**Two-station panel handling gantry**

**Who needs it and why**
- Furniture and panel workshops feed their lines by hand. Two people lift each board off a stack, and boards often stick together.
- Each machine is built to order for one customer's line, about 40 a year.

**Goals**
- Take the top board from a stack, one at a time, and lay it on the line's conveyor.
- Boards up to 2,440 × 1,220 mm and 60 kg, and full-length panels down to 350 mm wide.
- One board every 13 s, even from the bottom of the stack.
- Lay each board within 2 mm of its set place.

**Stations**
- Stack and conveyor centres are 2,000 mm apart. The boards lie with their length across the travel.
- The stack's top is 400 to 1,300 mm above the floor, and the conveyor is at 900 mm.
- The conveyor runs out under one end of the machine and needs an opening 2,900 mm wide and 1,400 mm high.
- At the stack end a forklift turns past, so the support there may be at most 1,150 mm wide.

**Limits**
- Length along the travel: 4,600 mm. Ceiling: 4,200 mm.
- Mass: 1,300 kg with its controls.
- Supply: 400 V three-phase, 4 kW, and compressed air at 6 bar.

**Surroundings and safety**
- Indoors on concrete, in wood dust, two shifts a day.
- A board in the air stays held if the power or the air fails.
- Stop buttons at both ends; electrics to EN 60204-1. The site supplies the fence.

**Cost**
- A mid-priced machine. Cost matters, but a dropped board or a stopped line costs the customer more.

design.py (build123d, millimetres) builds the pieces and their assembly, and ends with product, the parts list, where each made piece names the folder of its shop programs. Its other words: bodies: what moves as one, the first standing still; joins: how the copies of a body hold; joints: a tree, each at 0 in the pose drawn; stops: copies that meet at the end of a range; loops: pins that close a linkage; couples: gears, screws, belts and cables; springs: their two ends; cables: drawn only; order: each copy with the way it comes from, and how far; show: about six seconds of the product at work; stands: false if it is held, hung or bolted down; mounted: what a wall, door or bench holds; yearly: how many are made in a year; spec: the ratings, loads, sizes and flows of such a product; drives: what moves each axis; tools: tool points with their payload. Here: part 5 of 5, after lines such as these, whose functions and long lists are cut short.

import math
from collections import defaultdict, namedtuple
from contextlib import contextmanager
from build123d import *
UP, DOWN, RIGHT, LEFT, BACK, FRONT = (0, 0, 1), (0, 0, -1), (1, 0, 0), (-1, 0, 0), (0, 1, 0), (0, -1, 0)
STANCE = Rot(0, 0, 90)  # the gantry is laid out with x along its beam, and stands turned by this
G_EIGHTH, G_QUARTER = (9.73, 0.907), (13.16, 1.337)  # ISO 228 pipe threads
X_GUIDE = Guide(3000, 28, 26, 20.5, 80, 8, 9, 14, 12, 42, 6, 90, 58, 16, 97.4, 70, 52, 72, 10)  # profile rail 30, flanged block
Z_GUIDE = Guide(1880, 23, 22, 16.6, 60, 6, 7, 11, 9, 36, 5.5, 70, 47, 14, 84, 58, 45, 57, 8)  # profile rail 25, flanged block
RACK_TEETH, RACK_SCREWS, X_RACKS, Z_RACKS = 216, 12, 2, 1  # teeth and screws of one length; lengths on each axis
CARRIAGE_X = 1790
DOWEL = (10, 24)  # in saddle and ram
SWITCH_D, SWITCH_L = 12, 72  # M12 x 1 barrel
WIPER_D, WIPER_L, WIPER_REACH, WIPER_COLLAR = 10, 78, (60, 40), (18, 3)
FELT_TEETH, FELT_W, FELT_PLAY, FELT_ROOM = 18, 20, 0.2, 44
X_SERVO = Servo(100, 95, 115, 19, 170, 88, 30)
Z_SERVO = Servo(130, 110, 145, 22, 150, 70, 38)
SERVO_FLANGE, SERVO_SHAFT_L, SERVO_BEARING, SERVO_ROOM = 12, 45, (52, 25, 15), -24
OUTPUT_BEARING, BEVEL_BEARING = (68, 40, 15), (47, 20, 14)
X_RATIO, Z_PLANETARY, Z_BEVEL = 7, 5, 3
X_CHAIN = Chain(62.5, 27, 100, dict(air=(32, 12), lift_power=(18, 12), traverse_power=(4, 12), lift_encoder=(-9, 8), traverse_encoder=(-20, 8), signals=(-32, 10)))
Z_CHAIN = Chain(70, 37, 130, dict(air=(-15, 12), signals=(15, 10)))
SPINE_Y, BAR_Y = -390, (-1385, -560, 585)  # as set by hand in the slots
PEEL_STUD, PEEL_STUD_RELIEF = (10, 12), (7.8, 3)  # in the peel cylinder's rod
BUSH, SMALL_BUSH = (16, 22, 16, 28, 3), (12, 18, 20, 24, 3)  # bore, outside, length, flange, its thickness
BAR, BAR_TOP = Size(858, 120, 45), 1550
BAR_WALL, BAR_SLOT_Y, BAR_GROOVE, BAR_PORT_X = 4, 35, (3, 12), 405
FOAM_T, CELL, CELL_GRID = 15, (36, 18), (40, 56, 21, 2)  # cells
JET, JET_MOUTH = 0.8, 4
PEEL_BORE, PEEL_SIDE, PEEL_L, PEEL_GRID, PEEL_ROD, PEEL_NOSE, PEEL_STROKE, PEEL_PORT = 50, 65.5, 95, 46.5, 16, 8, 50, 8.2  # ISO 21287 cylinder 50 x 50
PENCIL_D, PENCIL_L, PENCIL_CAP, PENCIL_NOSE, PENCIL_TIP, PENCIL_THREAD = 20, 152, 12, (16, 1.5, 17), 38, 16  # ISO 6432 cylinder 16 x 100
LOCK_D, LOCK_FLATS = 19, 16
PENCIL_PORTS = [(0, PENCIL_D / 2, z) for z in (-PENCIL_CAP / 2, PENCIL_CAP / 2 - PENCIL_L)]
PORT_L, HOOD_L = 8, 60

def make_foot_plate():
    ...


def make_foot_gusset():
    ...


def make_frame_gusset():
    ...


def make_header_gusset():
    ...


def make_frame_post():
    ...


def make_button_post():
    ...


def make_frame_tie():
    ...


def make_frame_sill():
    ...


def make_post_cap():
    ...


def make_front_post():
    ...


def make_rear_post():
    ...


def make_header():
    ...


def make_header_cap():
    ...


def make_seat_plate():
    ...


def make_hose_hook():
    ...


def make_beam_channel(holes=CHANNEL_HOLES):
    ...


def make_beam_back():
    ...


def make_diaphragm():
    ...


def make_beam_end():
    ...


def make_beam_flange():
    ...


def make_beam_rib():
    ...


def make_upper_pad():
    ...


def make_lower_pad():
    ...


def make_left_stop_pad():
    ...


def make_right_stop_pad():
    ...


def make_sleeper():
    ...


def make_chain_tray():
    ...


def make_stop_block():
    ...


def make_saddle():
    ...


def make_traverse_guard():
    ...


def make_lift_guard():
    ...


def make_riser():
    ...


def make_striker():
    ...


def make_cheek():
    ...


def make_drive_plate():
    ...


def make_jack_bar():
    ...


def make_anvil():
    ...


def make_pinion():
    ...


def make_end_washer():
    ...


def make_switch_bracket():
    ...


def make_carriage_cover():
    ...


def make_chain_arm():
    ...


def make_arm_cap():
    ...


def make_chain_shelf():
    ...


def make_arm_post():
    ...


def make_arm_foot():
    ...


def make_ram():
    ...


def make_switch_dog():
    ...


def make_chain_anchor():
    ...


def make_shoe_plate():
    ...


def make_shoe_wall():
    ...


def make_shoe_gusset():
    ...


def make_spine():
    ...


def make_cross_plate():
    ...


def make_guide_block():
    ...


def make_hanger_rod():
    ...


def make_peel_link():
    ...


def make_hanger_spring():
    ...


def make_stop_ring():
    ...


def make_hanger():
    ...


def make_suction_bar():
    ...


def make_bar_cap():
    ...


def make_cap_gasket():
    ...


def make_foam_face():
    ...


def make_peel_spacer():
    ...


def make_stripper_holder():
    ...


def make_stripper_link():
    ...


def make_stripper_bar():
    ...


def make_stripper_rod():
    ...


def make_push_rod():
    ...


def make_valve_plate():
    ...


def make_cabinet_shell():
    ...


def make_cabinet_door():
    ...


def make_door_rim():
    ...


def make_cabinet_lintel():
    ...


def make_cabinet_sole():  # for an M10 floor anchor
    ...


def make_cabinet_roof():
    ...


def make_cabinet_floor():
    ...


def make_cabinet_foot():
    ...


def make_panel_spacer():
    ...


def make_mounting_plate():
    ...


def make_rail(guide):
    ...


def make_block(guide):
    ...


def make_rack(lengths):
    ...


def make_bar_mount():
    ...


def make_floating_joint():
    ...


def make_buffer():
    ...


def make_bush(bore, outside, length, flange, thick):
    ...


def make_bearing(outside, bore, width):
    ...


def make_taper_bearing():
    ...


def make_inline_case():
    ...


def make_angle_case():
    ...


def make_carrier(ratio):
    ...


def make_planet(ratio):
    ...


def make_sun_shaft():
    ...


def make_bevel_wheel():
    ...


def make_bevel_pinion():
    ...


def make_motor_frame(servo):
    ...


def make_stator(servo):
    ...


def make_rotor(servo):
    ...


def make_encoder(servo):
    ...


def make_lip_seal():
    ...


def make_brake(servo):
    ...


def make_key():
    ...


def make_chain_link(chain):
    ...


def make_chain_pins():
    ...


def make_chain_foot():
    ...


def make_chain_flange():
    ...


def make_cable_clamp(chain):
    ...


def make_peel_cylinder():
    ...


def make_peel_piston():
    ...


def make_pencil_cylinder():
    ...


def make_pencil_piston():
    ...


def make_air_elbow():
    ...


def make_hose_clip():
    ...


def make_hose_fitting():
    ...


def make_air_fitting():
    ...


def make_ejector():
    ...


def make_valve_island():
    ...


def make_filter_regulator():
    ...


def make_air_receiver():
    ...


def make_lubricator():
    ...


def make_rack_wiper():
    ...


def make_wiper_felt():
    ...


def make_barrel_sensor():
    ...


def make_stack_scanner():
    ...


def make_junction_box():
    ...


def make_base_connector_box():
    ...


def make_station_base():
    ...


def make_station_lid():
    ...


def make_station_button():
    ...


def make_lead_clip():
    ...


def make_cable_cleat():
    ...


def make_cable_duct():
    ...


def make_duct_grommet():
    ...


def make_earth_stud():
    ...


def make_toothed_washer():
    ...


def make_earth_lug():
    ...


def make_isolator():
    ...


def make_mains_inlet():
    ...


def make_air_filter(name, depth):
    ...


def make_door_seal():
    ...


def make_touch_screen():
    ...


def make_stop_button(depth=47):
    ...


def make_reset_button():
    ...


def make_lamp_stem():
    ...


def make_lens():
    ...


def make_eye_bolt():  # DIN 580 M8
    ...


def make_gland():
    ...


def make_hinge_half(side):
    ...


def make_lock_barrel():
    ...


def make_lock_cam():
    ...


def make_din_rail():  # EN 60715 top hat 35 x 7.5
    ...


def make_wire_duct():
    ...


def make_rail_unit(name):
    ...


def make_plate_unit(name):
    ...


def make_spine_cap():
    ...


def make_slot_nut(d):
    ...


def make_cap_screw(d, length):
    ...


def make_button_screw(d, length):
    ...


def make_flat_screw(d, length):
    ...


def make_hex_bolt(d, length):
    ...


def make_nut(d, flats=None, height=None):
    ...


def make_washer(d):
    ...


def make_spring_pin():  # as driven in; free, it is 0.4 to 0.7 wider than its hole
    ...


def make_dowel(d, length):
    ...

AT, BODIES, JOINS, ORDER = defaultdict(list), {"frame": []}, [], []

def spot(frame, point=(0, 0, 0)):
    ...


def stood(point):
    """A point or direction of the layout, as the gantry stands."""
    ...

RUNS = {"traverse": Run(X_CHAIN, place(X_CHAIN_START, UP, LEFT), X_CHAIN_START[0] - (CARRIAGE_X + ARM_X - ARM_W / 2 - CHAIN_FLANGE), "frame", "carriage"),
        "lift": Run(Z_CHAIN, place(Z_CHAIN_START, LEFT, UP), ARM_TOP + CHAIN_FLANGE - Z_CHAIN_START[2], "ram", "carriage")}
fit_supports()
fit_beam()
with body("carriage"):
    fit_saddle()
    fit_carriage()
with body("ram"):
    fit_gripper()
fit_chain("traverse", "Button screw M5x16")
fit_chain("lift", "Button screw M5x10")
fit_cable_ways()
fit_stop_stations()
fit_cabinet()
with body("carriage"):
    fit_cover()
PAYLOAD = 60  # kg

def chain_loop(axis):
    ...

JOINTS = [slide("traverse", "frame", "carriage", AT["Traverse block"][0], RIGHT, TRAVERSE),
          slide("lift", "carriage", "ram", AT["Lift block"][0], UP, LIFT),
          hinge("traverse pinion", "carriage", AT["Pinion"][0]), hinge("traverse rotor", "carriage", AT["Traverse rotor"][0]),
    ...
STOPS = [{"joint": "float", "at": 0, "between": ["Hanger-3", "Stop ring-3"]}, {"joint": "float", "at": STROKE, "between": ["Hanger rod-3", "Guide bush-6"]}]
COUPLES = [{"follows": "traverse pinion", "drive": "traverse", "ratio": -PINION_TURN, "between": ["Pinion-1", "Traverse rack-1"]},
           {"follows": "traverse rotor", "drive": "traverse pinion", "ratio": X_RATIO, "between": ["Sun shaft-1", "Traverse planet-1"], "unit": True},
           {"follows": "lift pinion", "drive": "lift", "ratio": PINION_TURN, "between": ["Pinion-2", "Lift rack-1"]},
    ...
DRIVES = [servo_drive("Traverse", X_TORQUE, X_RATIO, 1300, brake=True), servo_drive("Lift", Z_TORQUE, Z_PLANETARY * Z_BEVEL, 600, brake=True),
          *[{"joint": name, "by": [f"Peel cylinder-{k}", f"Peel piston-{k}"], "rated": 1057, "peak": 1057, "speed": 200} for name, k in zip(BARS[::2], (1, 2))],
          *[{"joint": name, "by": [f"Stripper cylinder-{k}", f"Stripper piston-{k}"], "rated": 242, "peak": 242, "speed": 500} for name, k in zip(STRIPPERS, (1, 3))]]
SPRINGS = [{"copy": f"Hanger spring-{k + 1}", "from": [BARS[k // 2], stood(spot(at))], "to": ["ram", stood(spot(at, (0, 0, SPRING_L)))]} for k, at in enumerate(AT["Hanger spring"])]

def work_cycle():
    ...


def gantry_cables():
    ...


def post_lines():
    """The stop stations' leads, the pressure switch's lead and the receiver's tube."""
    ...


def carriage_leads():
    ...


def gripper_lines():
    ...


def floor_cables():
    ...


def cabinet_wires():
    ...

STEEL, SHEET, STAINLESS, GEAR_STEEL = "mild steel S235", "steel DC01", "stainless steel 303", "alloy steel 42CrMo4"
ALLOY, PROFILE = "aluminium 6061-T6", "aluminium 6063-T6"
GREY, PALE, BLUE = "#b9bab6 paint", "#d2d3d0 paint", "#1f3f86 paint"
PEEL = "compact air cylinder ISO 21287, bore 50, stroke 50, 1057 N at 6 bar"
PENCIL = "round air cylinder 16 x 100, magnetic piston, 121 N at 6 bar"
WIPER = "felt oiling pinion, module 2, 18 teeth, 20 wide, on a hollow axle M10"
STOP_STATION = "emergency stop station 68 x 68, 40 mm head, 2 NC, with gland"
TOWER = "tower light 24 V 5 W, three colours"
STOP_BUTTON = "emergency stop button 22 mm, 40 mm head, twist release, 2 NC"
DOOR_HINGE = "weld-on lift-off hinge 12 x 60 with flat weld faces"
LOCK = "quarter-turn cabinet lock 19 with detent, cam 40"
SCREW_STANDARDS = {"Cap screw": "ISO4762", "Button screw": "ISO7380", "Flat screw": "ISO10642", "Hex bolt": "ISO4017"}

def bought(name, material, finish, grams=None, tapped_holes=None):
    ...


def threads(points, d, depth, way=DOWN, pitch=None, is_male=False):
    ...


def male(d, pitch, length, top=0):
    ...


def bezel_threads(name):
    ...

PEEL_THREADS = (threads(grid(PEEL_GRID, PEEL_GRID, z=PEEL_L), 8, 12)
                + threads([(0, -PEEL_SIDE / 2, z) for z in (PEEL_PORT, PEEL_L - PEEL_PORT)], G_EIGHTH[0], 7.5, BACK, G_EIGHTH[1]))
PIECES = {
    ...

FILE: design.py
    "Peel cylinder": bought(PEEL, ALLOY, "#55585c paint", 645, PEEL_THREADS),
    "Peel piston": bought(PEEL, STAINLESS, "chrome", 130, threads([(0, 0, PEEL_L + PEEL_NOSE)], PEEL_STUD[0], 14)),
    "Stripper cylinder": bought(PENCIL, STAINLESS, "stainless steel", 92, male(*PENCIL_NOSE, PENCIL_NOSE[2]) + threads(PENCIL_PORTS, 5, 5, FRONT)),
    "Stripper piston": bought(PENCIL, STAINLESS, "chrome", 44, male(6, 1, PENCIL_THREAD, PENCIL_TIP)),
    "Hose fitting": bought("push-in pneumatic fitting G1/4, 8 mm tube, straight, 10 bar", "brass C360", "nickel", 22, male(*G_QUARTER, 7)),
    "Air fitting": bought("push-in pneumatic fitting G1/8, 6 mm tube, straight, 10 bar", "brass C360", "nickel", 14, male(*G_EIGHTH, 6)),
    "Air elbow": bought("push-in swivel elbow M5 for a tube of 4, 10 bar", "brass C360", "nickel", 5, male(5, 0.8, 4)),
    "Hose clip": bought("hose holder 28 x 9 for profile slot 8", "PA6", "black plastic"),
    "Ejector": bought("compact two-stage vacuum ejector 190 l/min, using 105 l/min of air at 6 bar, with normally open suction valve and normally closed blow-off valve 24 V 2 W, check valve, filter and vacuum switch", "PA6-GF30", "black plastic", 380),
    "Valve island": bought("valve island 24 V, 8 bar: three unswitched outlets, then a 3/2 dump valve ahead of two 5/3 exhaust-centre and two 5/2 solenoid valves, 1 W each, with throttles", ALLOY, "black plastic", 860),
    "Filter regulator": bought("filter regulator G1/2 with gauge, shut-off valve, pressure switch 24 V, non-return valve and branch, 10 bar", ALLOY, "#55585c paint", 1200),
    "Air receiver": bought("air receiver 20 l, 16 bar, with feet and drain cock", "stainless steel 304", "stainless steel"),
    "Lubricator": bought("rack oil pump 24 V 12 W with 0.5 l tank and low-level switch", "PA6-GF30", "#d8d2b8 plastic", 1200),
    "Rack wiper": bought(WIPER, "brass C360", "brass", 55, male(WIPER_D, 1.5, WIPER_L + PORT_L - FELT_W - 2 * WIPER_COLLAR[1], WIPER_L + PORT_L)),
    "Wiper felt": bought(WIPER, "felt", "#d8d2b8 plastic"),
    "Limit switch": bought("inductive proximity sensor M12 x 1, 4 mm, 24 V PNP", "brass C360", "nickel", 30, male(SWITCH_D, 1, SWITCH_L, SWITCH_L)),
    "Board sensor": bought("diffuse photoelectric sensor M12 x 1, 200 mm, 24 V PNP", "brass C360", "nickel", 30, male(SWITCH_D, 1, SWITCH_L, SWITCH_L)),
    "Stack scanner": bought("laser stack height sensor 24 V 6 W, 2 m", ALLOY, "black paint", 1100),
    "Junction box": bought("junction box 24 V with fieldbus I/O and through terminals, nine ports, IP65", "PC", "#a9b4bd plastic", 260),
    "Base connector box": bought("connector box with two heavy-duty plugs 400 V 16 A and a fence socket 24 V, IP65", ALLOY, "black paint", 1900),
    "Station base": bought(STOP_STATION, "ABS", "grey plastic", 71),
    "Station lid": bought(STOP_STATION, "ABS", "yellow plastic", 40),
    "Station button": bought(STOP_STATION, "PA6", "#c0281e plastic", 28),
    "Lead clip": bought("screw-on clip for a lead of 5", "PA6", "black plastic"),
    "Cable cleat": bought("cable cleat 98 x 14 with foam liner", "PA6", "black plastic"),
    "Cable duct": bought("cable trunking 90 x 40, 1650 long", "PVC", "#9aa3aa plastic"),
    "Duct grommet": bought("rectangular edge grommet 110 x 32 for a wall of 2", "rubber EPDM", "black rubber"),
    "Earth stud": bought("weld stud M6 x 16, ISO 13918 PT, steel 4.8, copper plated", STEEL, "copper", 2.99, male(6, 1, 14, 16)),
    "Earth lug": bought("bare ring terminal 6 mm2, M6", "copper", "tin", 2.1),
    "Toothed washer": bought("toothed lock washer DIN 6798 A 6.4", "spring steel", "zinc steel"),
    "Isolator": bought("rotary main switch, three poles, 400 V 25 A", "PA6", "black plastic", 220, bezel_threads("Isolator")),
    "Mains inlet": bought("heavy-duty mains inlet and plug, 3P+N+PE, 400 V 32 A", ALLOY, "#77787a paint", 600, bezel_threads("Mains inlet")),
    "Filter fan": bought("filter fan 120, 24 V 5 W", "ABS", "#c9cac6 plastic", 450, bezel_threads("Filter fan")),
    "Exit filter": bought("louvred exit filter 120", "ABS", "#c9cac6 plastic", 180, bezel_threads("Exit filter")),
    "Door seal": bought("self-adhesive EPDM foam tape 10 x 3, 4.1 m", "foam", "black rubber"),
    "Touch screen": bought("touch panel 7 inch, 24 V 7 W", "ABS", "black plastic", 600, bezel_threads("Touch screen")),
    "Stop button": bought(STOP_BUTTON, "PA6", "#c0281e plastic", 60, male(22, 1.5, 13)),
    "Reset button": bought("flush push button 22 mm, 24 V, 1 NO", "PA6", "#1f5fbf plastic", 45, male(22, 1.5, 13)),
    "Button nut": bought("ring nut M22 x 1.5", "PA6", "black plastic", None, threads([(0, 0, 0)], 22, 6, UP, 1.5)),
    "Lamp stem": bought(TOWER, ALLOY, "aluminium", 120, male(12, 1.75, 16)),
    "Green lens": bought(TOWER, "PC", "#1f8a4a plastic"),
    "Amber lens": bought(TOWER, "PC", "#e08a1a plastic"),
    "Red lens": bought(TOWER, "PC", "#c0281e plastic"),
    "Eye bolt": bought("eye bolt DIN580 M8", STEEL, "zinc steel", None, male(8, 1.25, 13)),
    "Gland": bought("nylon cable gland M32 x 1.5 for a cable of 20", "PA6", "black plastic", None, male(32, 1.5, 12)),
    "Gland nut": bought("gland lock nut M32 x 1.5", "PA6", "black plastic", None, threads([(0, 0, 0)], 32, 7, UP, 1.5)),
    "Hinge pin half": bought(DOOR_HINGE, STEEL, PALE),
    "Hinge eye half": bought(DOOR_HINGE, STEEL, PALE),
    "Lock barrel": bought(LOCK, "zinc", "chrome", None, male(LOCK_D, 1, 16)),
    "Lock cam": bought(LOCK, "zinc", "chrome"),
    "Lock nut": bought("lock nut M19 x 1", STEEL, "zinc steel", None, threads([(0, 0, 0)], 19, 4, UP, 1)),
    "DIN rail": bought("top hat rail EN 60715 35 x 7.5, 480 long", SHEET, "zinc steel"),
    "Wire duct": bought("slotted wiring duct 40 x 60, 480 long", "PVC", "#9aa3aa plastic"),
    "Servo drive": bought("servo drive 400 V 2 kW, 6 A, 18 A peak, with quick stop, limit inputs, safe torque off, braking chopper and brake output", ALLOY, "black plastic", 2700),
    "Mains filter": bought("mains filter, three phases, 400 V 16 A", ALLOY, "zinc steel", 1200),
    "Braking resistor": bought("braking resistor 100 ohm 300 W with thermostat", ALLOY, "aluminium", 800),
    "Breaker": bought("circuit breaker C16, three poles, 400 V", "PA6", "#c9cac6 plastic", 360),
    "Contactor": bought("contactor 400 V 18 A, coil 24 V", "PA6", "#c9cac6 plastic", 490),
    "Safety relay": bought("configurable safety relay 24 V, six two-channel inputs, monitored reset, four instant and four delayed outputs", "PA6", "#c9cac6 plastic", 340),
    "Power supply": bought("rail power supply 400 V to 24 V 10 A", "PA6", "#c9cac6 plastic", 1000),
    "Control fuse": bought("electronic fuse 24 V, four channels of 4 A", "PA6", "#c9cac6 plastic", 120),
    "PLC": bought("PLC 24 V with motion fieldbus, 24 inputs, 16 outputs", "PA6", "#c9cac6 plastic", 650),
    "Terminal row": bought("terminal blocks 4 mm2 with earth terminals, 60 ways", "PA6", "#c9cac6 plastic", 600),
    "Spine cap": bought("profile end cap 40 x 80, slot 8", "PA6", "black plastic"),
    "Slot nut M6": bought("T-slot nut for profile, slot 8, M6, drop-in with ball, steel", STEEL, "zinc steel", 13.8, threads([(0, 0, 1.2)], 6, 7.6)),
    "Slot nut M8": bought("T-slot nut for profile, slot 8, M8, drop-in with ball, steel", STEEL, "zinc steel", 12.6, threads([(0, 0, 1.2)], 8, 7.6)),
    "Sensor nut": {"bought": "ISO4035 M12x1"},
    "Nut M5": {"bought": "ISO4032 M5"},
    "Nut M6": {"bought": "ISO4032 M6"},
    "Nut M8": {"bought": "ISO4032 M8"},
    "Nut M10": {"bought": "ISO4032 M10"},
    "Nut M12": {"bought": "ISO4032 M12"},
    "Washer 10": {"bought": "ISO7089 M10"},
    "Washer 16": {"bought": "ISO7089 M16"},
    "Spring pin": bought("slotted spring pin ISO 8752 6 x 30, heavy duty, 26.04 kN", "spring steel", "dark steel", 3.945),
    "Dowel 10x24": {"bought": "ISO2338 10x24"},
    "Dowel 12x30": {"bought": "ISO2338 12x30"},
    **{name: {"bought": name.replace(kind, standard)} for kind, standard in SCREW_STANDARDS.items() for name in AT if name.startswith(kind)},
}


def copies(name, piece):
    return [STANCE * at * piece for at in AT[name]]


if __name__ == "__main__":
    assembly = Compound(children=[
        *copies("Foot plate", make_foot_plate()),  # Foot plate
        *copies("Foot gusset", make_foot_gusset()),  # Foot gusset
        *copies("Frame post", make_frame_post()),  # Frame post
        *copies("Button post", make_button_post()),  # Button post
        *copies("Post cap", make_post_cap()),  # Post cap
        *copies("Frame tie", make_frame_tie()),  # Frame tie
        *copies("Frame sill", make_frame_sill()),  # Frame sill
        *copies("Frame gusset", make_frame_gusset()),  # Frame gusset
        *copies("Front post", make_front_post()),  # Front post
        *copies("Rear post", make_rear_post()),  # Rear post
        *copies("Header", make_header()),  # Header
        *copies("Header cap", make_header_cap()),  # Header cap
        *copies("Header gusset", make_header_gusset()),  # Header gusset
        *copies("Seat plate", make_seat_plate()),  # Seat plate
        *copies("Hose hook", make_hose_hook()),  # Hose hook
        *copies("Beam channel", make_beam_channel()),  # Beam channel
        *copies("Beam back", make_beam_back()),  # Beam back
        *copies("Diaphragm", make_diaphragm()),  # Diaphragm
        *copies("Beam end", make_beam_end()),  # Beam end
        *copies("Beam flange", make_beam_flange()),  # Beam flange
        *copies("Beam rib", make_beam_rib()),  # Beam rib
        *copies("Upper pad", make_upper_pad()),  # Upper pad
        *copies("Lower pad", make_lower_pad()),  # Lower pad
        *copies("Left stop pad", make_left_stop_pad()),  # Left stop pad
        *copies("Right stop pad", make_right_stop_pad()),  # Right stop pad
        *copies("Sleeper", make_sleeper()),  # Sleeper
        *copies("Chain tray", make_chain_tray()),  # Chain tray
        *copies("Stop block", make_stop_block()),  # Stop block
        *copies("Traverse rack", make_rack(X_RACKS)),  # Traverse rack
        *copies("Lift rack", make_rack(Z_RACKS)),  # Lift rack
        *copies("Saddle", make_saddle()),  # Saddle
        *copies("Traverse guard", make_traverse_guard()),  # Traverse guard
        *copies("Lift guard", make_lift_guard()),  # Lift guard
        *copies("Riser", make_riser()),  # Riser
        *copies("Striker", make_striker()),  # Striker
        *copies("Cheek", make_cheek()),  # Cheek
        *copies("Drive plate", make_drive_plate()),  # Drive plate
        *copies("Jack bar", make_jack_bar()),  # Jack bar
        *copies("Anvil", make_anvil()),  # Anvil
        *copies("Pinion", make_pinion()),  # Pinion
        *copies("End washer", make_end_washer()),  # End washer
        *copies("Switch bracket", make_switch_bracket()),  # Switch bracket
        *copies("Carriage cover", make_carriage_cover()),  # Carriage cover
        *copies("Chain arm", make_chain_arm()),  # Chain arm
        *copies("Arm cap", make_arm_cap()),  # Arm cap
        *copies("Chain shelf", make_chain_shelf()),  # Chain shelf
        *copies("Arm post", make_arm_post()),  # Arm post
        *copies("Arm foot", make_arm_foot()),  # Arm foot
        *copies("Ram", make_ram()),  # Ram
        *copies("Switch dog", make_switch_dog()),  # Switch dog
        *copies("Chain anchor", make_chain_anchor()),  # Chain anchor
        *copies("Shoe plate", make_shoe_plate()),  # Shoe plate
        *copies("Shoe wall", make_shoe_wall()),  # Shoe wall
        *copies("Shoe gusset", make_shoe_gusset()),  # Shoe gusset
        *copies("Spine", make_spine()),  # Spine
        *copies("Cross plate", make_cross_plate()),  # Cross plate
        *copies("Guide block", make_guide_block()),  # Guide block
        *copies("Hanger rod", make_hanger_rod()),  # Hanger rod
        *copies("Peel link", make_peel_link()),  # Peel link
        *copies("Hanger spring", make_hanger_spring()),  # Hanger spring
        *copies("Stop ring", make_stop_ring()),  # Stop ring
        *copies("Hanger", make_hanger()),  # Hanger
        *copies("Suction bar", make_suction_bar()),  # Suction bar
        *copies("Bar cap", make_bar_cap()),  # Bar cap
        *copies("Cap gasket", make_cap_gasket()),  # Cap gasket
        *copies("Foam face", make_foam_face()),  # Foam face
        *copies("Peel spacer", make_peel_spacer()),  # Peel spacer
        *copies("Stripper holder", make_stripper_holder()),  # Stripper holder
        *copies("Stripper link", make_stripper_link()),  # Stripper link
        *copies("Stripper bar", make_stripper_bar()),  # Stripper bar
        *copies("Stripper rod", make_stripper_rod()),  # Stripper rod
        *copies("Push rod", make_push_rod()),  # Push rod
        *copies("Valve plate", make_valve_plate()),  # Valve plate
        *copies("Cabinet shell", make_cabinet_shell()),  # Cabinet shell
        *copies("Cabinet lintel", make_cabinet_lintel()),  # Cabinet lintel
        *copies("Cabinet door", make_cabinet_door()),  # Cabinet door
        *copies("Door rim", make_door_rim()),  # Door rim
        *copies("Cabinet roof", make_cabinet_roof()),  # Cabinet roof
        *copies("Cabinet floor", make_cabinet_floor()),  # Cabinet floor
        *copies("Cabinet foot", make_cabinet_foot()),  # Cabinet foot
        *copies("Cabinet sole", make_cabinet_sole()),  # Cabinet sole
        *copies("Panel spacer", make_panel_spacer()),  # Panel spacer
        *copies("Mounting plate", make_mounting_plate()),  # Mounting plate
        *copies("Traverse rail", make_rail(X_GUIDE)),  # Traverse rail
        *copies("Traverse block", make_block(X_GUIDE)),  # Traverse block
        *copies("Lift rail", make_rail(Z_GUIDE)),  # Lift rail
        *copies("Lift block", make_block(Z_GUIDE)),  # Lift block
        *copies("Buffer", make_buffer()),  # Buffer
        *copies("Traverse reducer case", make_inline_case()),  # Traverse reducer case
        *copies("Traverse planet carrier", make_carrier(X_RATIO)),  # Traverse planet carrier
        *copies("Traverse planet", make_planet(X_RATIO)),  # Traverse planet
        *copies("Traverse reducer bearing", make_bearing(*OUTPUT_BEARING)),  # Traverse reducer bearing
        *copies("Traverse lip seal", make_lip_seal()),  # Traverse lip seal
        *copies("Sun shaft", make_sun_shaft()),  # Sun shaft
        *copies("Traverse motor frame", make_motor_frame(X_SERVO)),  # Traverse motor frame
        *copies("Traverse stator", make_stator(X_SERVO)),  # Traverse stator
        *copies("Traverse rotor", make_rotor(X_SERVO)),  # Traverse rotor
        *copies("Traverse motor bearing", make_bearing(*SERVO_BEARING)),  # Traverse motor bearing
        *copies("Traverse encoder", make_encoder(X_SERVO)),  # Traverse encoder
        *copies("Traverse brake", make_brake(X_SERVO)),  # Traverse brake
        *copies("Lift reducer case", make_angle_case()),  # Lift reducer case
        *copies("Lift planet carrier", make_carrier(Z_PLANETARY)),  # Lift planet carrier
        *copies("Lift planet", make_planet(Z_PLANETARY)),  # Lift planet
        *copies("Lift reducer bearing", make_taper_bearing()),  # Lift reducer bearing
        *copies("Lift lip seal", make_lip_seal()),  # Lift lip seal
        *copies("Bevel pinion", make_bevel_pinion()),  # Bevel pinion
        *copies("Bevel wheel", make_bevel_wheel()),  # Bevel wheel
        *copies("Bevel bearing", make_bearing(*BEVEL_BEARING)),  # Bevel bearing
        *copies("Lift motor frame", make_motor_frame(Z_SERVO)),  # Lift motor frame
        *copies("Lift stator", make_stator(Z_SERVO)),  # Lift stator
        *copies("Lift rotor", make_rotor(Z_SERVO)),  # Lift rotor
        *copies("Lift motor bearing", make_bearing(*SERVO_BEARING)),  # Lift motor bearing
        *copies("Lift encoder", make_encoder(Z_SERVO)),  # Lift encoder
        *copies("Lift brake", make_brake(Z_SERVO)),  # Lift brake
        *copies("Key", make_key()),  # Key
        *copies("Traverse chain link", make_chain_link(X_CHAIN)),  # Traverse chain link
        *copies("Lift chain link", make_chain_link(Z_CHAIN)),  # Lift chain link
        *copies("Chain pins", make_chain_pins()),  # Chain pins
        *copies("Chain foot", make_chain_foot()),  # Chain foot
        *copies("Chain flange", make_chain_flange()),  # Chain flange
        *copies("Traverse cable clamp", make_cable_clamp(X_CHAIN)),  # Traverse cable clamp
        *copies("Lift cable clamp", make_cable_clamp(Z_CHAIN)),  # Lift cable clamp
        *copies("Guide bush", make_bush(*BUSH)),  # Guide bush
        *copies("Bar mount", make_bar_mount()),  # Bar mount
        *copies("Floating joint", make_floating_joint()),  # Floating joint
        *copies("Stripper bush", make_bush(*SMALL_BUSH)),  # Stripper bush
        *copies("Peel cylinder", make_peel_cylinder()),  # Peel cylinder
        *copies("Peel piston", make_peel_piston()),  # Peel piston
        *copies("Stripper cylinder", make_pencil_cylinder()),  # Stripper cylinder
        *copies("Stripper piston", make_pencil_piston()),  # Stripper piston
        *copies("Hose fitting", make_hose_fitting()),  # Hose fitting
        *copies("Air fitting", make_air_fitting()),  # Air fitting
        *copies("Air elbow", make_air_elbow()),  # Air elbow
        *copies("Hose clip", make_hose_clip()),  # Hose clip
        *copies("Ejector", make_ejector()),  # Ejector
        *copies("Valve island", make_valve_island()),  # Valve island
        *copies("Filter regulator", make_filter_regulator()),  # Filter regulator
        *copies("Air receiver", make_air_receiver()),  # Air receiver
        *copies("Lubricator", make_lubricator()),  # Lubricator
        *copies("Rack wiper", make_rack_wiper()),  # Rack wiper
        *copies("Wiper felt", make_wiper_felt()),  # Wiper felt
        *copies("Limit switch", make_barrel_sensor()),  # Limit switch
        *copies("Board sensor", make_barrel_sensor()),  # Board sensor
        *copies("Stack scanner", make_stack_scanner()),  # Stack scanner
        *copies("Junction box", make_junction_box()),  # Junction box
        *copies("Base connector box", make_base_connector_box()),  # Base connector box
        *copies("Station base", make_station_base()),  # Station base
        *copies("Station lid", make_station_lid()),  # Station lid
        *copies("Station button", make_station_button()),  # Station button
        *copies("Lead clip", make_lead_clip()),  # Lead clip
        *copies("Cable cleat", make_cable_cleat()),  # Cable cleat
        *copies("Cable duct", make_cable_duct()),  # Cable duct
        *copies("Duct grommet", make_duct_grommet()),  # Duct grommet
        *copies("Earth stud", make_earth_stud()),  # Earth stud
        *copies("Earth lug", make_earth_lug()),  # Earth lug
        *copies("Toothed washer", make_toothed_washer()),  # Toothed washer
        *copies("Isolator", make_isolator()),  # Isolator
        *copies("Mains inlet", make_mains_inlet()),  # Mains inlet
        *copies("Filter fan", make_air_filter("Filter fan", 45)),  # Filter fan
        *copies("Exit filter", make_air_filter("Exit filter", 15)),  # Exit filter
        *copies("Door seal", make_door_seal()),  # Door seal
        *copies("Touch screen", make_touch_screen()),  # Touch screen
        *copies("Stop button", make_stop_button()),  # Stop button
        *copies("Reset button", make_reset_button()),  # Reset button
        *copies("Button nut", make_nut(22, 27, 6)),  # Button nut
        *copies("Lamp stem", make_lamp_stem()),  # Lamp stem
        *copies("Green lens", make_lens()),  # Green lens
        *copies("Amber lens", make_lens()),  # Amber lens
        *copies("Red lens", make_lens()),  # Red lens
        *copies("Eye bolt", make_eye_bolt()),  # Eye bolt
        *copies("Gland", make_gland()),  # Gland
        *copies("Gland nut", make_nut(32, 41, 7)),  # Gland nut
        *copies("Hinge pin half", make_hinge_half(-1)),  # Hinge pin half
        *copies("Hinge eye half", make_hinge_half(1)),  # Hinge eye half
        *copies("Lock barrel", make_lock_barrel()),  # Lock barrel
        *copies("Lock cam", make_lock_cam()),  # Lock cam
        *copies("Lock nut", make_nut(19, 24, 4)),  # Lock nut
        *copies("DIN rail", make_din_rail()),  # DIN rail
        *copies("Wire duct", make_wire_duct()),  # Wire duct
        *copies("Servo drive", make_plate_unit("Servo drive")),  # Servo drive
        *copies("Mains filter", make_plate_unit("Mains filter")),  # Mains filter
        *copies("Braking resistor", make_plate_unit("Braking resistor")),  # Braking resistor
        *copies("Breaker", make_rail_unit("Breaker")),  # Breaker
        *copies("Contactor", make_rail_unit("Contactor")),  # Contactor
        *copies("Safety relay", make_rail_unit("Safety relay")),  # Safety relay
        *copies("Power supply", make_rail_unit("Power supply")),  # Power supply
        *copies("Control fuse", make_rail_unit("Control fuse")),  # Control fuse
        *copies("PLC", make_rail_unit("PLC")),  # PLC
        *copies("Terminal row", make_rail_unit("Terminal row")),  # Terminal row
        *copies("Spine cap", make_spine_cap()),  # Spine cap
        *copies("Slot nut M6", make_slot_nut(6)),  # Slot nut M6
        *copies("Slot nut M8", make_slot_nut(8)),  # Slot nut M8
        *copies("Sensor nut", make_nut(12, 18, 6)),  # Sensor nut
        *copies("Nut M5", make_nut(5)),  # Nut M5
        *copies("Nut M6", make_nut(6)),  # Nut M6
        *copies("Nut M8", make_nut(8)),  # Nut M8
        *copies("Nut M10", make_nut(10)),  # Nut M10
        *copies("Nut M12", make_nut(12)),  # Nut M12
        *copies("Washer 10", make_washer(10)),  # Washer 10
        *copies("Washer 16", make_washer(16)),  # Washer 16
        *copies("Spring pin", make_spring_pin()),  # Spring pin
        *copies("Dowel 10x24", make_dowel(*DOWEL)),  # Dowel 10x24
        *copies("Dowel 12x30", make_dowel(12, 30)),  # Dowel 12x30
        *copies("Button screw M4x10", make_button_screw(4, 10)),  # Button screw M4x10
        *copies("Button screw M5x10", make_button_screw(5, 10)),  # Button screw M5x10
        *copies("Button screw M5x12", make_button_screw(5, 12)),  # Button screw M5x12
        *copies("Button screw M5x16", make_button_screw(5, 16)),  # Button screw M5x16
        *copies("Cap screw M4x8", make_cap_screw(4, 8)),  # Cap screw M4x8
        *copies("Cap screw M4x16", make_cap_screw(4, 16)),  # Cap screw M4x16
        *copies("Cap screw M5x12", make_cap_screw(5, 12)),  # Cap screw M5x12
        *copies("Cap screw M5x16", make_cap_screw(5, 16)),  # Cap screw M5x16
        *copies("Cap screw M5x25", make_cap_screw(5, 25)),  # Cap screw M5x25
        *copies("Cap screw M5x60", make_cap_screw(5, 60)),  # Cap screw M5x60
        *copies("Cap screw M6x16", make_cap_screw(6, 16)),  # Cap screw M6x16
        *copies("Cap screw M6x20", make_cap_screw(6, 20)),  # Cap screw M6x20
        *copies("Cap screw M6x25", make_cap_screw(6, 25)),  # Cap screw M6x25
        *copies("Cap screw M6x30", make_cap_screw(6, 30)),  # Cap screw M6x30
        *copies("Cap screw M8x16", make_cap_screw(8, 16)),  # Cap screw M8x16
        *copies("Cap screw M8x20", make_cap_screw(8, 20)),  # Cap screw M8x20
        *copies("Cap screw M8x25", make_cap_screw(8, 25)),  # Cap screw M8x25
        *copies("Cap screw M8x30", make_cap_screw(8, 30)),  # Cap screw M8x30
        *copies("Cap screw M8x35", make_cap_screw(8, 35)),  # Cap screw M8x35
        *copies("Cap screw M8x70", make_cap_screw(8, 70)),  # Cap screw M8x70
        *copies("Cap screw M10x25", make_cap_screw(10, 25)),  # Cap screw M10x25
        *copies("Cap screw M10x30", make_cap_screw(10, 30)),  # Cap screw M10x30
        *copies("Cap screw M10x35", make_cap_screw(10, 35)),  # Cap screw M10x35
        *copies("Cap screw M10x45", make_cap_screw(10, 45)),  # Cap screw M10x45
        *copies("Cap screw M10x80", make_cap_screw(10, 80)),  # Cap screw M10x80
        *copies("Cap screw M10x90", make_cap_screw(10, 90)),  # Cap screw M10x90
        *copies("Flat screw M4x12", make_flat_screw(4, 12)),  # Flat screw M4x12
        *copies("Flat screw M6x40", make_flat_screw(6, 40)),  # Flat screw M6x40
        *copies("Flat screw M8x20", make_flat_screw(8, 20)),  # Flat screw M8x20
        *copies("Hex bolt M6x40", make_hex_bolt(6, 40)),  # Hex bolt M6x40
        *copies("Hex bolt M12x60", make_hex_bolt(12, 60)),  # Hex bolt M12x60
        *copies("Hex bolt M16x35", make_hex_bolt(16, 35)),  # Hex bolt M16x35
        *copies("Hex bolt M16x60", make_hex_bolt(16, 60)),  # Hex bolt M16x60
    ])

product = {
    "name": "Two-station panel handling gantry",
    "yearly": 40,
    "pieces": {name: entry if "bought" in entry else {"folder": name.lower().replace(" ", "_"), **entry} for name, entry in PIECES.items()},
    "bodies": BODIES,
    "joins": JOINS,
    "joints": JOINTS,
    "stops": STOPS,
    "couples": COUPLES,
    "loops": [chain_loop(axis) for axis in RUNS],
    "springs": SPRINGS,

    "drives": DRIVES,
    "tools": [{"on": "Shoe plate-1", "at": stood((CARRIAGE_X, SPINE_Y, BAR_TOP - BAR.z - FOAM_T)), "payload_kg": PAYLOAD}],  # the three bars share the board, and the shoes carry them all
    # 400 V, three phases, 16 A: mains cable 5 x 4 mm2 (18) > inlet > isolator > breaker C16 > two contactors > filter > both servo drives.
    #   Traverse motor, 4.5 A, 13.5 A peak: drive 1 (18 A peak, own braking resistor) > power trunk (20) > base plug > cable 4 x 1.5 + 2 x 0.75 mm2 (12).
    #   Lift motor, 6 A, 18 A peak: drive 2 (18 A peak, own braking resistor) > power trunk > base plug > a like cable (12).
    # Earth: inlet > earth terminals, which bond the mounting plate > wires (5) to studs on shell and door; by the power trunk to the rear post's stud and both motors.
    # 24 V, 10 A, from the power supply behind the breaker, through four electronic fuses of 4 A; 6.3 A are drawn in all.
    #   Drives' logic, 0.5 A each, traverse brake, 0.6 A, and lift brake, 0.9 A: fuse > each drive > its brake output > the pair in its motor's cable.
    #   Carriage junction box, 0.7 A: signal trunk (20) > cable (10). The fieldbus runs the oil pump (4); the six travel switches (4) have cores of their own to the drives.
    #   Ram junction box, 0.8 A: cable (10) in the lift chain; it runs three ejectors and the valve island and reads the board sensor (4 each).
    #   Stack scanners, 0.25 A each, and pressure switch: PLC inputs > signal trunk > leads (5). Tower light, fan, touch screen, 0.7 A: PLC outputs and terminals.
    #   PLC, safety relay and both contactor coils, 1.1 A.
    # Stop circuit. Two-channel inputs of the safety relay: the door's button (4), both stop stations (5), and by the base box's socket the fence's stop, gate and light curtain.
    #   At once: quick stop of both drives (traverse 0.2 s and 0.13 m), word to the PLC, and the dump valve, on a pair of its own, vents the cylinders; suction stays on.
    #   After 0.4 s: both torque-off channels of each drive and both contactors open, and the springs close both brakes, as they do when power fails (traverse 0.25 m).
    #   It starts again only by the reset button (4), and only if the contactors' mirror contacts have closed.
    # Travel switches: from 162 before a traverse buffer the drive allows 0.25 m/s, from 42 before a lift buffer 0.15 m/s; the final limits trip 12 and 2 before.
    # 5 V, 0.2 A, from each drive: its encoder, by the signal trunk and a shielded cable (8).
    # Air, 6 bar: hose > filter regulator > non-return valve > tube (12) through both chains > valve island > ejectors (6), and dump valve > peel cylinders (6) and strippers (4).
    #   Under 5 bar at the pressure switch the PLC sets the board down, in 3.5 s at most; the receiver, on a branch (12) behind the non-return valve, feeds the ejectors for 7 s.
    #   The suction valves are normally open, so the board stays held when the mains, a fuse or the fieldbus fails; the shut-off valve stops their air.
    #   At rest the peel valves vent both sides, so the end bars float on their springs like the middle one. Vacuum hoses (8) join each ejector to its bar.
    "cables": gantry_cables() + post_lines() + carriage_leads() + gripper_lines() + floor_cables() + cabinet_wires(),
    "order": ORDER,
    "show": [{"move": {"lock": 90}, "seconds": 0.2}, *work_cycle()],
    "stands": False,
    "mounted": [f"{name}-{k + 1}" for name in ("Foot plate", "Cabinet sole") for k in range(4)],  # floor anchors and the fence round the cell belong to the site
    "spec": {"grams": 1150000, "volts": 400, "watts": 4000,
             "flows": [{"of": "air", "bar": -0.3, "in": spot(STANCE * bar, (0, CELL_GRID[1] / 2, BAR_WALL / 2)), "out": spot(STANCE * bar, (BAR_PORT_X, 0, BAR.z)), "bore": JET} for bar in AT["Suction bar"]]},
}
